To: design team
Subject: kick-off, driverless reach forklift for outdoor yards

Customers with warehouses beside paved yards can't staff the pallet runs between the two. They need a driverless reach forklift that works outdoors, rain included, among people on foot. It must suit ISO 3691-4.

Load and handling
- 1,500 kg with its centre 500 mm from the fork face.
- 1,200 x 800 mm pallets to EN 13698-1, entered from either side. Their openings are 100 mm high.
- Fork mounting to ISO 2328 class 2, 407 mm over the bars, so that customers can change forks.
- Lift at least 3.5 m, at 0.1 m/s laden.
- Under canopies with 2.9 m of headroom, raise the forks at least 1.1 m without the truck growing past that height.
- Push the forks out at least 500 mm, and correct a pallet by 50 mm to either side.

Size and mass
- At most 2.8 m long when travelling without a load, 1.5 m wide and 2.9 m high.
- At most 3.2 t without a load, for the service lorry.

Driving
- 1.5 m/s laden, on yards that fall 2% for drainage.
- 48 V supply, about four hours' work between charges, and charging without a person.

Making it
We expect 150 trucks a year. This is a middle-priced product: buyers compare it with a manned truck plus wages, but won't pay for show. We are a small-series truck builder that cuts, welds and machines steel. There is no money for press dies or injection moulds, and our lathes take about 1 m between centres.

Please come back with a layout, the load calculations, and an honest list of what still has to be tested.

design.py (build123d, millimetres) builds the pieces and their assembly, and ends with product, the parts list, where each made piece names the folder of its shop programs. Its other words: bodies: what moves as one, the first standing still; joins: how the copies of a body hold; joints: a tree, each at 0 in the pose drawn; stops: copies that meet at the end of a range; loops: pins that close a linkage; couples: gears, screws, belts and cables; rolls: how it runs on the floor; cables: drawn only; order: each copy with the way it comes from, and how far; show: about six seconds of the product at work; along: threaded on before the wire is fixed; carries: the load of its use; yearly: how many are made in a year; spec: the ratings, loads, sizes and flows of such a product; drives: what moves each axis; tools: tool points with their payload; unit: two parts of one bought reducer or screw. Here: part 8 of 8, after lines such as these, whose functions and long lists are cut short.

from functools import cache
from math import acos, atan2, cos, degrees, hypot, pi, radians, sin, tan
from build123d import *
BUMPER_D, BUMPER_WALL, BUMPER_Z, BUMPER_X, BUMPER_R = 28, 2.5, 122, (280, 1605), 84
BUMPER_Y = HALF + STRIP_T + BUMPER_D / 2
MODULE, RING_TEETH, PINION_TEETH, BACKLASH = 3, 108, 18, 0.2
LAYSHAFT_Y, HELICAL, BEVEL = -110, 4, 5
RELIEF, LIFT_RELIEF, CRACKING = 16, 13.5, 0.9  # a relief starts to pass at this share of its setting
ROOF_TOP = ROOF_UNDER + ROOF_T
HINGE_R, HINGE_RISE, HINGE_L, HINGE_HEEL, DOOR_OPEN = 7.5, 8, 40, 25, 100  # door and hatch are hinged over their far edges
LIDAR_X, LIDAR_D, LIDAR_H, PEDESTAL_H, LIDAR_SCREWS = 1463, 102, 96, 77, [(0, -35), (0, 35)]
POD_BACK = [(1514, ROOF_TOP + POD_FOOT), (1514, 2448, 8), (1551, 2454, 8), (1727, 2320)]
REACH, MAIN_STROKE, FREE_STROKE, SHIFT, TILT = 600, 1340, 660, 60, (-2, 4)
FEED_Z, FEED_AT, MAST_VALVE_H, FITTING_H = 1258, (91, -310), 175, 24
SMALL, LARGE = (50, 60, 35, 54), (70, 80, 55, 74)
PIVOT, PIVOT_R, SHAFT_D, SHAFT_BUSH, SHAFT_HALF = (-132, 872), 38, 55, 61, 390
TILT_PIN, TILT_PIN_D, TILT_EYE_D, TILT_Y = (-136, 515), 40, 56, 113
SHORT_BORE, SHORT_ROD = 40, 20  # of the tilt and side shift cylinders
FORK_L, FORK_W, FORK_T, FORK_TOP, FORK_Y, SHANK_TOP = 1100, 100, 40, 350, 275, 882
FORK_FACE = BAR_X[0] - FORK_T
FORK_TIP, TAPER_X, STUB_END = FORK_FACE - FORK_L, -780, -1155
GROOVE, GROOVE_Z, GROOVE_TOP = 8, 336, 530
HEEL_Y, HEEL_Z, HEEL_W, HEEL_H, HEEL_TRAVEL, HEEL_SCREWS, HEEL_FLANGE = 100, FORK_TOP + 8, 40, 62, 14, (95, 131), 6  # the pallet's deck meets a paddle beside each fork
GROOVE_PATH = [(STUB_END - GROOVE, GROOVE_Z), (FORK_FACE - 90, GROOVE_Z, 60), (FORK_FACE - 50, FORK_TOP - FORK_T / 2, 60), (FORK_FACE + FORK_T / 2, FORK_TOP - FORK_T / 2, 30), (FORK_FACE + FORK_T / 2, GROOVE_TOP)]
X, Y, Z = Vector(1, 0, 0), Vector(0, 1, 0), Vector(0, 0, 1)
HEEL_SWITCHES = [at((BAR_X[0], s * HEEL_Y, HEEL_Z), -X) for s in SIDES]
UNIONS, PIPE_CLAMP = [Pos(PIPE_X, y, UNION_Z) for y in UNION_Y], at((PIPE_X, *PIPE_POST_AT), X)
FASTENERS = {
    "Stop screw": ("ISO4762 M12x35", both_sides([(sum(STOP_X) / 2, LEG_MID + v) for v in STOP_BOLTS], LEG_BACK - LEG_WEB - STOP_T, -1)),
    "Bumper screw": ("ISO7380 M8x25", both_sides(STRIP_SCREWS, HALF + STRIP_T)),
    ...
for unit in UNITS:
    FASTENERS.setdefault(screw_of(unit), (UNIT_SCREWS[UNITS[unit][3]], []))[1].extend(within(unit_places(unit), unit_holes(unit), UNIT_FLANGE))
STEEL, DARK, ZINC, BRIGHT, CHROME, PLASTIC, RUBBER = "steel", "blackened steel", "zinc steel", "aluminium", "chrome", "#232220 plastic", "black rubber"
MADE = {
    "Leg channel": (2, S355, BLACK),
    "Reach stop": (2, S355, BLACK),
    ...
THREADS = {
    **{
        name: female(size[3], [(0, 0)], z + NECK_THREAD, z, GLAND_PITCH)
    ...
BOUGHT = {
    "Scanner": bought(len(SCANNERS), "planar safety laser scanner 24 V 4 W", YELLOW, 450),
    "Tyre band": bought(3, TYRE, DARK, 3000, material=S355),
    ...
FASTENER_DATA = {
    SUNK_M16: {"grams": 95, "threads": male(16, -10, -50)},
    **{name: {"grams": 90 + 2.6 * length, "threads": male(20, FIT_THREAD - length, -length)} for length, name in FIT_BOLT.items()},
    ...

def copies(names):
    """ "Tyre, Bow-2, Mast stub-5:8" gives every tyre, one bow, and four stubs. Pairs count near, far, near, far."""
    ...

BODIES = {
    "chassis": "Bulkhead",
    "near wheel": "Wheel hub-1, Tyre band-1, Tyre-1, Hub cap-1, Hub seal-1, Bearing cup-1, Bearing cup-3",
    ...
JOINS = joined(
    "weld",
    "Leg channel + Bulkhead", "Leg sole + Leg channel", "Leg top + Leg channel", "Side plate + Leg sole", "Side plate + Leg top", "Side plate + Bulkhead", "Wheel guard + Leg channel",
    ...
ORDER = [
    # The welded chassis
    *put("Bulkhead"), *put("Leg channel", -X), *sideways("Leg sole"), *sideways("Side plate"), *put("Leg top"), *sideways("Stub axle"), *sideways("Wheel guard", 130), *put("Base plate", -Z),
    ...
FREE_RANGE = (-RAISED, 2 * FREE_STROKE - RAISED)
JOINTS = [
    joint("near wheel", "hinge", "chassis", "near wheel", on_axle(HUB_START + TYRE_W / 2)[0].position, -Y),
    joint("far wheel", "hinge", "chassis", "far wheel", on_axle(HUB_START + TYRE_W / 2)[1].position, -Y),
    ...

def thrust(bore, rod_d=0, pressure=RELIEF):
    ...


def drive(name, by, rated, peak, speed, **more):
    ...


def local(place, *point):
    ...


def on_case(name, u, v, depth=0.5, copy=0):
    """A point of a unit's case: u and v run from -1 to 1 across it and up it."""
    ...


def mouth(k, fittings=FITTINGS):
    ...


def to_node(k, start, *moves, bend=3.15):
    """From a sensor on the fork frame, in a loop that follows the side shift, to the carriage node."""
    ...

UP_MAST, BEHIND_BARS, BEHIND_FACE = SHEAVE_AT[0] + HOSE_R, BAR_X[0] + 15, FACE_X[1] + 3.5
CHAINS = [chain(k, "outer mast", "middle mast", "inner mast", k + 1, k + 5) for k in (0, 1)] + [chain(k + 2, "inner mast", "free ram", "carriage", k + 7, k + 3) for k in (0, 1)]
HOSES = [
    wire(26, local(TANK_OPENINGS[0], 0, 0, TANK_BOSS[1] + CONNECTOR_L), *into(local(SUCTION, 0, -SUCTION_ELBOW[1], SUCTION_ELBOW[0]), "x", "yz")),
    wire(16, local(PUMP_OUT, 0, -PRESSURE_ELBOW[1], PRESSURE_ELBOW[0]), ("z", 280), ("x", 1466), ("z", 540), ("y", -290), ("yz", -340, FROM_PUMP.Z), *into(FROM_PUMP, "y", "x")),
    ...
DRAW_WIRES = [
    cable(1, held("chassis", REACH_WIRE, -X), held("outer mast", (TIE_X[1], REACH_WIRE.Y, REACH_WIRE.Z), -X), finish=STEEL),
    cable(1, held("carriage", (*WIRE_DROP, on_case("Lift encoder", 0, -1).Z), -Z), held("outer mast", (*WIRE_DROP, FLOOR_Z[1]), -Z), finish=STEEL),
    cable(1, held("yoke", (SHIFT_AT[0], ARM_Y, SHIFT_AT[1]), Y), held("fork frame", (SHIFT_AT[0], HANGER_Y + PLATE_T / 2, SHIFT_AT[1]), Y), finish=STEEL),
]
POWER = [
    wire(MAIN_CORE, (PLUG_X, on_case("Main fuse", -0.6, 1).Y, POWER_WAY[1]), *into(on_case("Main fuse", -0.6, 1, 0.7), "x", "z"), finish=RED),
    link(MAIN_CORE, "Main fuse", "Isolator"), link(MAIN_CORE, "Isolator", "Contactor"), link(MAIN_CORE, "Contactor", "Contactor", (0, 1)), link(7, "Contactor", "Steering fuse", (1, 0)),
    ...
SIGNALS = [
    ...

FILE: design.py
    to_node(2, on_case("Pallet camera", 0, 1), ("z", GROOVE_TOP - 8), ("x", BEHIND_BARS)),
    *[to_node(1 + 2 * k, local(place, 0, HEEL_SCREWS[0] - 14, 24), ("z", GROOVE_TOP), ("x", BEHIND_BARS)) for k, place in enumerate(HEEL_SWITCHES)],
    to_node(
        0, (STUB_END - 22, (FORK_W - GROOVE) / 2 - FORK_Y, GROOVE_Z), *[("xz", *corner[:2]) for corner in GROOVE_PATH[1:-1]], ("z", GROOVE_TOP + 10), ("y", -170), ("xy", BEHIND_BARS, -100),
        bend=GROOVE_PATH[-2][2] / 3.5,
    ),
]

product = {
    "name": "Autonomous reach forklift",
    "yearly": 150,
    "pieces": {
        **{name: {"folder": name.lower().replace(" ", "_"), "material": material, "finish": finish} | ({"threads": THREADS[name]} if name in THREADS else {}) for name, (_, material, finish) in MADE.items()},
        **{name: entry for name, (_, entry) in BOUGHT.items()},
        **{name: {"bought": standard, "finish": DARK} | FASTENER_DATA.get(standard, {}) for name, (standard, _) in FASTENERS.items()},
    },
    "bodies": {name: copies(text) for name, text in BODIES.items()},
    "joins": JOINS,
    "joints": JOINTS,
    "stops": [
        {"joint": name, "at": place, "between": copies(text)}
        for name, place, text in (
            ("reach", 0, "Small piston-3, Small gland-3"), ("reach", REACH, "Small piston-3, Reach base"),
            ("main lift", 0, "Stage rail-1, Sled floor"), ("main lift", MAIN_STROKE, "Small piston-1, Small gland-1"),
            ("free ram", FREE_RANGE[0] / 2, "Large piston, Free base"), ("free ram", FREE_RANGE[1] / 2, "Large piston, Large gland"),
            ("side shift", -SHIFT, "Shift rod, Shift barrel"), ("side shift", SHIFT, "Shift rod, Shift barrel"),
            *((name, place, f"Heel paddle-{k}, Heel switch-{k}") for k, name in ((1, "near paddle"), (2, "far paddle")) for place in (0, HEEL_TRAVEL)),
            ("door", DOOR_OPEN, "Hinge socket-1, Far wall"), ("hatch", DOOR_OPEN, "Hinge socket-3, Far skin"),
        )
    ],
    "loops": [{"between": ["yoke", "tilt rods"], "at": [TILT_PIN[0], 0, TILT_PIN[1]], "axis": list(Y)}],
    "couples": [
        {"follows": "layshaft", "drive": "traction", "ratio": BEVEL, "between": copies("Gearbox layshaft, Gearbox output"), "unit": True},
        {"follows": "rotor", "drive": "layshaft", "ratio": -HELICAL, "between": copies("Gearbox pinion, Gearbox layshaft"), "unit": True},
        {"follows": "pinion", "drive": "steering", "ratio": -RING_TEETH / PINION_TEETH, "between": copies("Steering pinion, Ring gear")},
        {"follows": "inner stage", "drive": "main lift", "ratio": 1, "cable": True},
        {"follows": "free lift", "drive": "free ram", "ratio": 2, "cable": True},
    ],
    "rolls": {"along": [-1, 0, 0], "wheels": [["near wheel", "Tyre-1"], ["far wheel", "Tyre-2"], ["traction", "Tyre-3"]], "driven_by": "traction"},
    "drives": [
        drive("traction", "Traction stator, Traction rotor", 370, 900, 650, brake=True, **{"with": "steering"}),
        drive("steering", "Steering case, Steering shaft", 400, 800, 60),
        # The cylinders have no brake: their valves shut without power and trap the oil
        # Main lift and tilt each have two cylinders on one line; one is named, and the force is that of both
        drive("reach", "Reach barrel, Reach rod", 15000, thrust(SMALL[0], SMALL[2]), 100, brake=True),
        drive("main lift", "Lift barrel-1, Lift rod-1", *(2 * thrust(SMALL[0], pressure=share * LIFT_RELIEF) for share in (CRACKING, 1)), 90, brake=True),
        drive("free ram", "Free barrel, Free rod", *(thrust(LARGE[0], pressure=share * LIFT_RELIEF) for share in (CRACKING, 1)), 90, brake=True),
        drive("tilt", "Tilt barrel-1, Tilt rod-1", 12800, round(2 * thrust(SHORT_BORE) * (PIVOT[1] - TILT_PIN[1]) / 1000), 2, brake=True),
        drive("side shift", "Shift barrel, Shift rod", 13000, thrust(SHORT_BORE, SHORT_ROD), 40, brake=True),
    ],
    "tools": [{"on": "Plain fork-1", "at": [FORK_FACE - 500, 0, FORK_TOP], "payload_kg": 1500}],
    "carries": [{"on": copies("Sensor fork, Plain fork"), "newtons": 14700}],
    "cables": CHAINS + HOSES + DRAW_WIRES + POWER + SIGNALS,
    "order": ORDER,
    "show": [
        {"move": {"free ram": -100, "traction": 180}, "seconds": 1.2},
        {"move": {"side shift": 45}, "seconds": 0.6},
        {"move": {"free ram": 120, "tilt": 3.5, "side shift": 0}, "seconds": 1},
        {"move": {"reach": REACH, "traction": 0}, "seconds": 1.2},
        {"move": {"free ram": FREE_RANGE[1] / 2, "steering": 60}, "seconds": 1.2},
        {"move": {"main lift": 900, "steering": 0}, "seconds": 1.5},
        {"move": {"reach": 0, "tilt": 0}, "seconds": 1.2},
    ],
    "spec": {
        "grams": 2800000,
        "volts": 48,
        "size": [POD_BACK[-1][0] - FORK_TIP, 2 * BUMPER_Y + BUMPER_D, ROOF_TOP + PEDESTAL_H + LIDAR_H],
        "flows": [{"of": "hydraulic oil", "bar": 10 * RELIEF, "in": list(mouth(8 + k) + Z * 4), "out": list(local(UNIONS[k], 0, 0, FITTING_H - 4)), "bore": 6} for k in (0, 1)],
    },
}
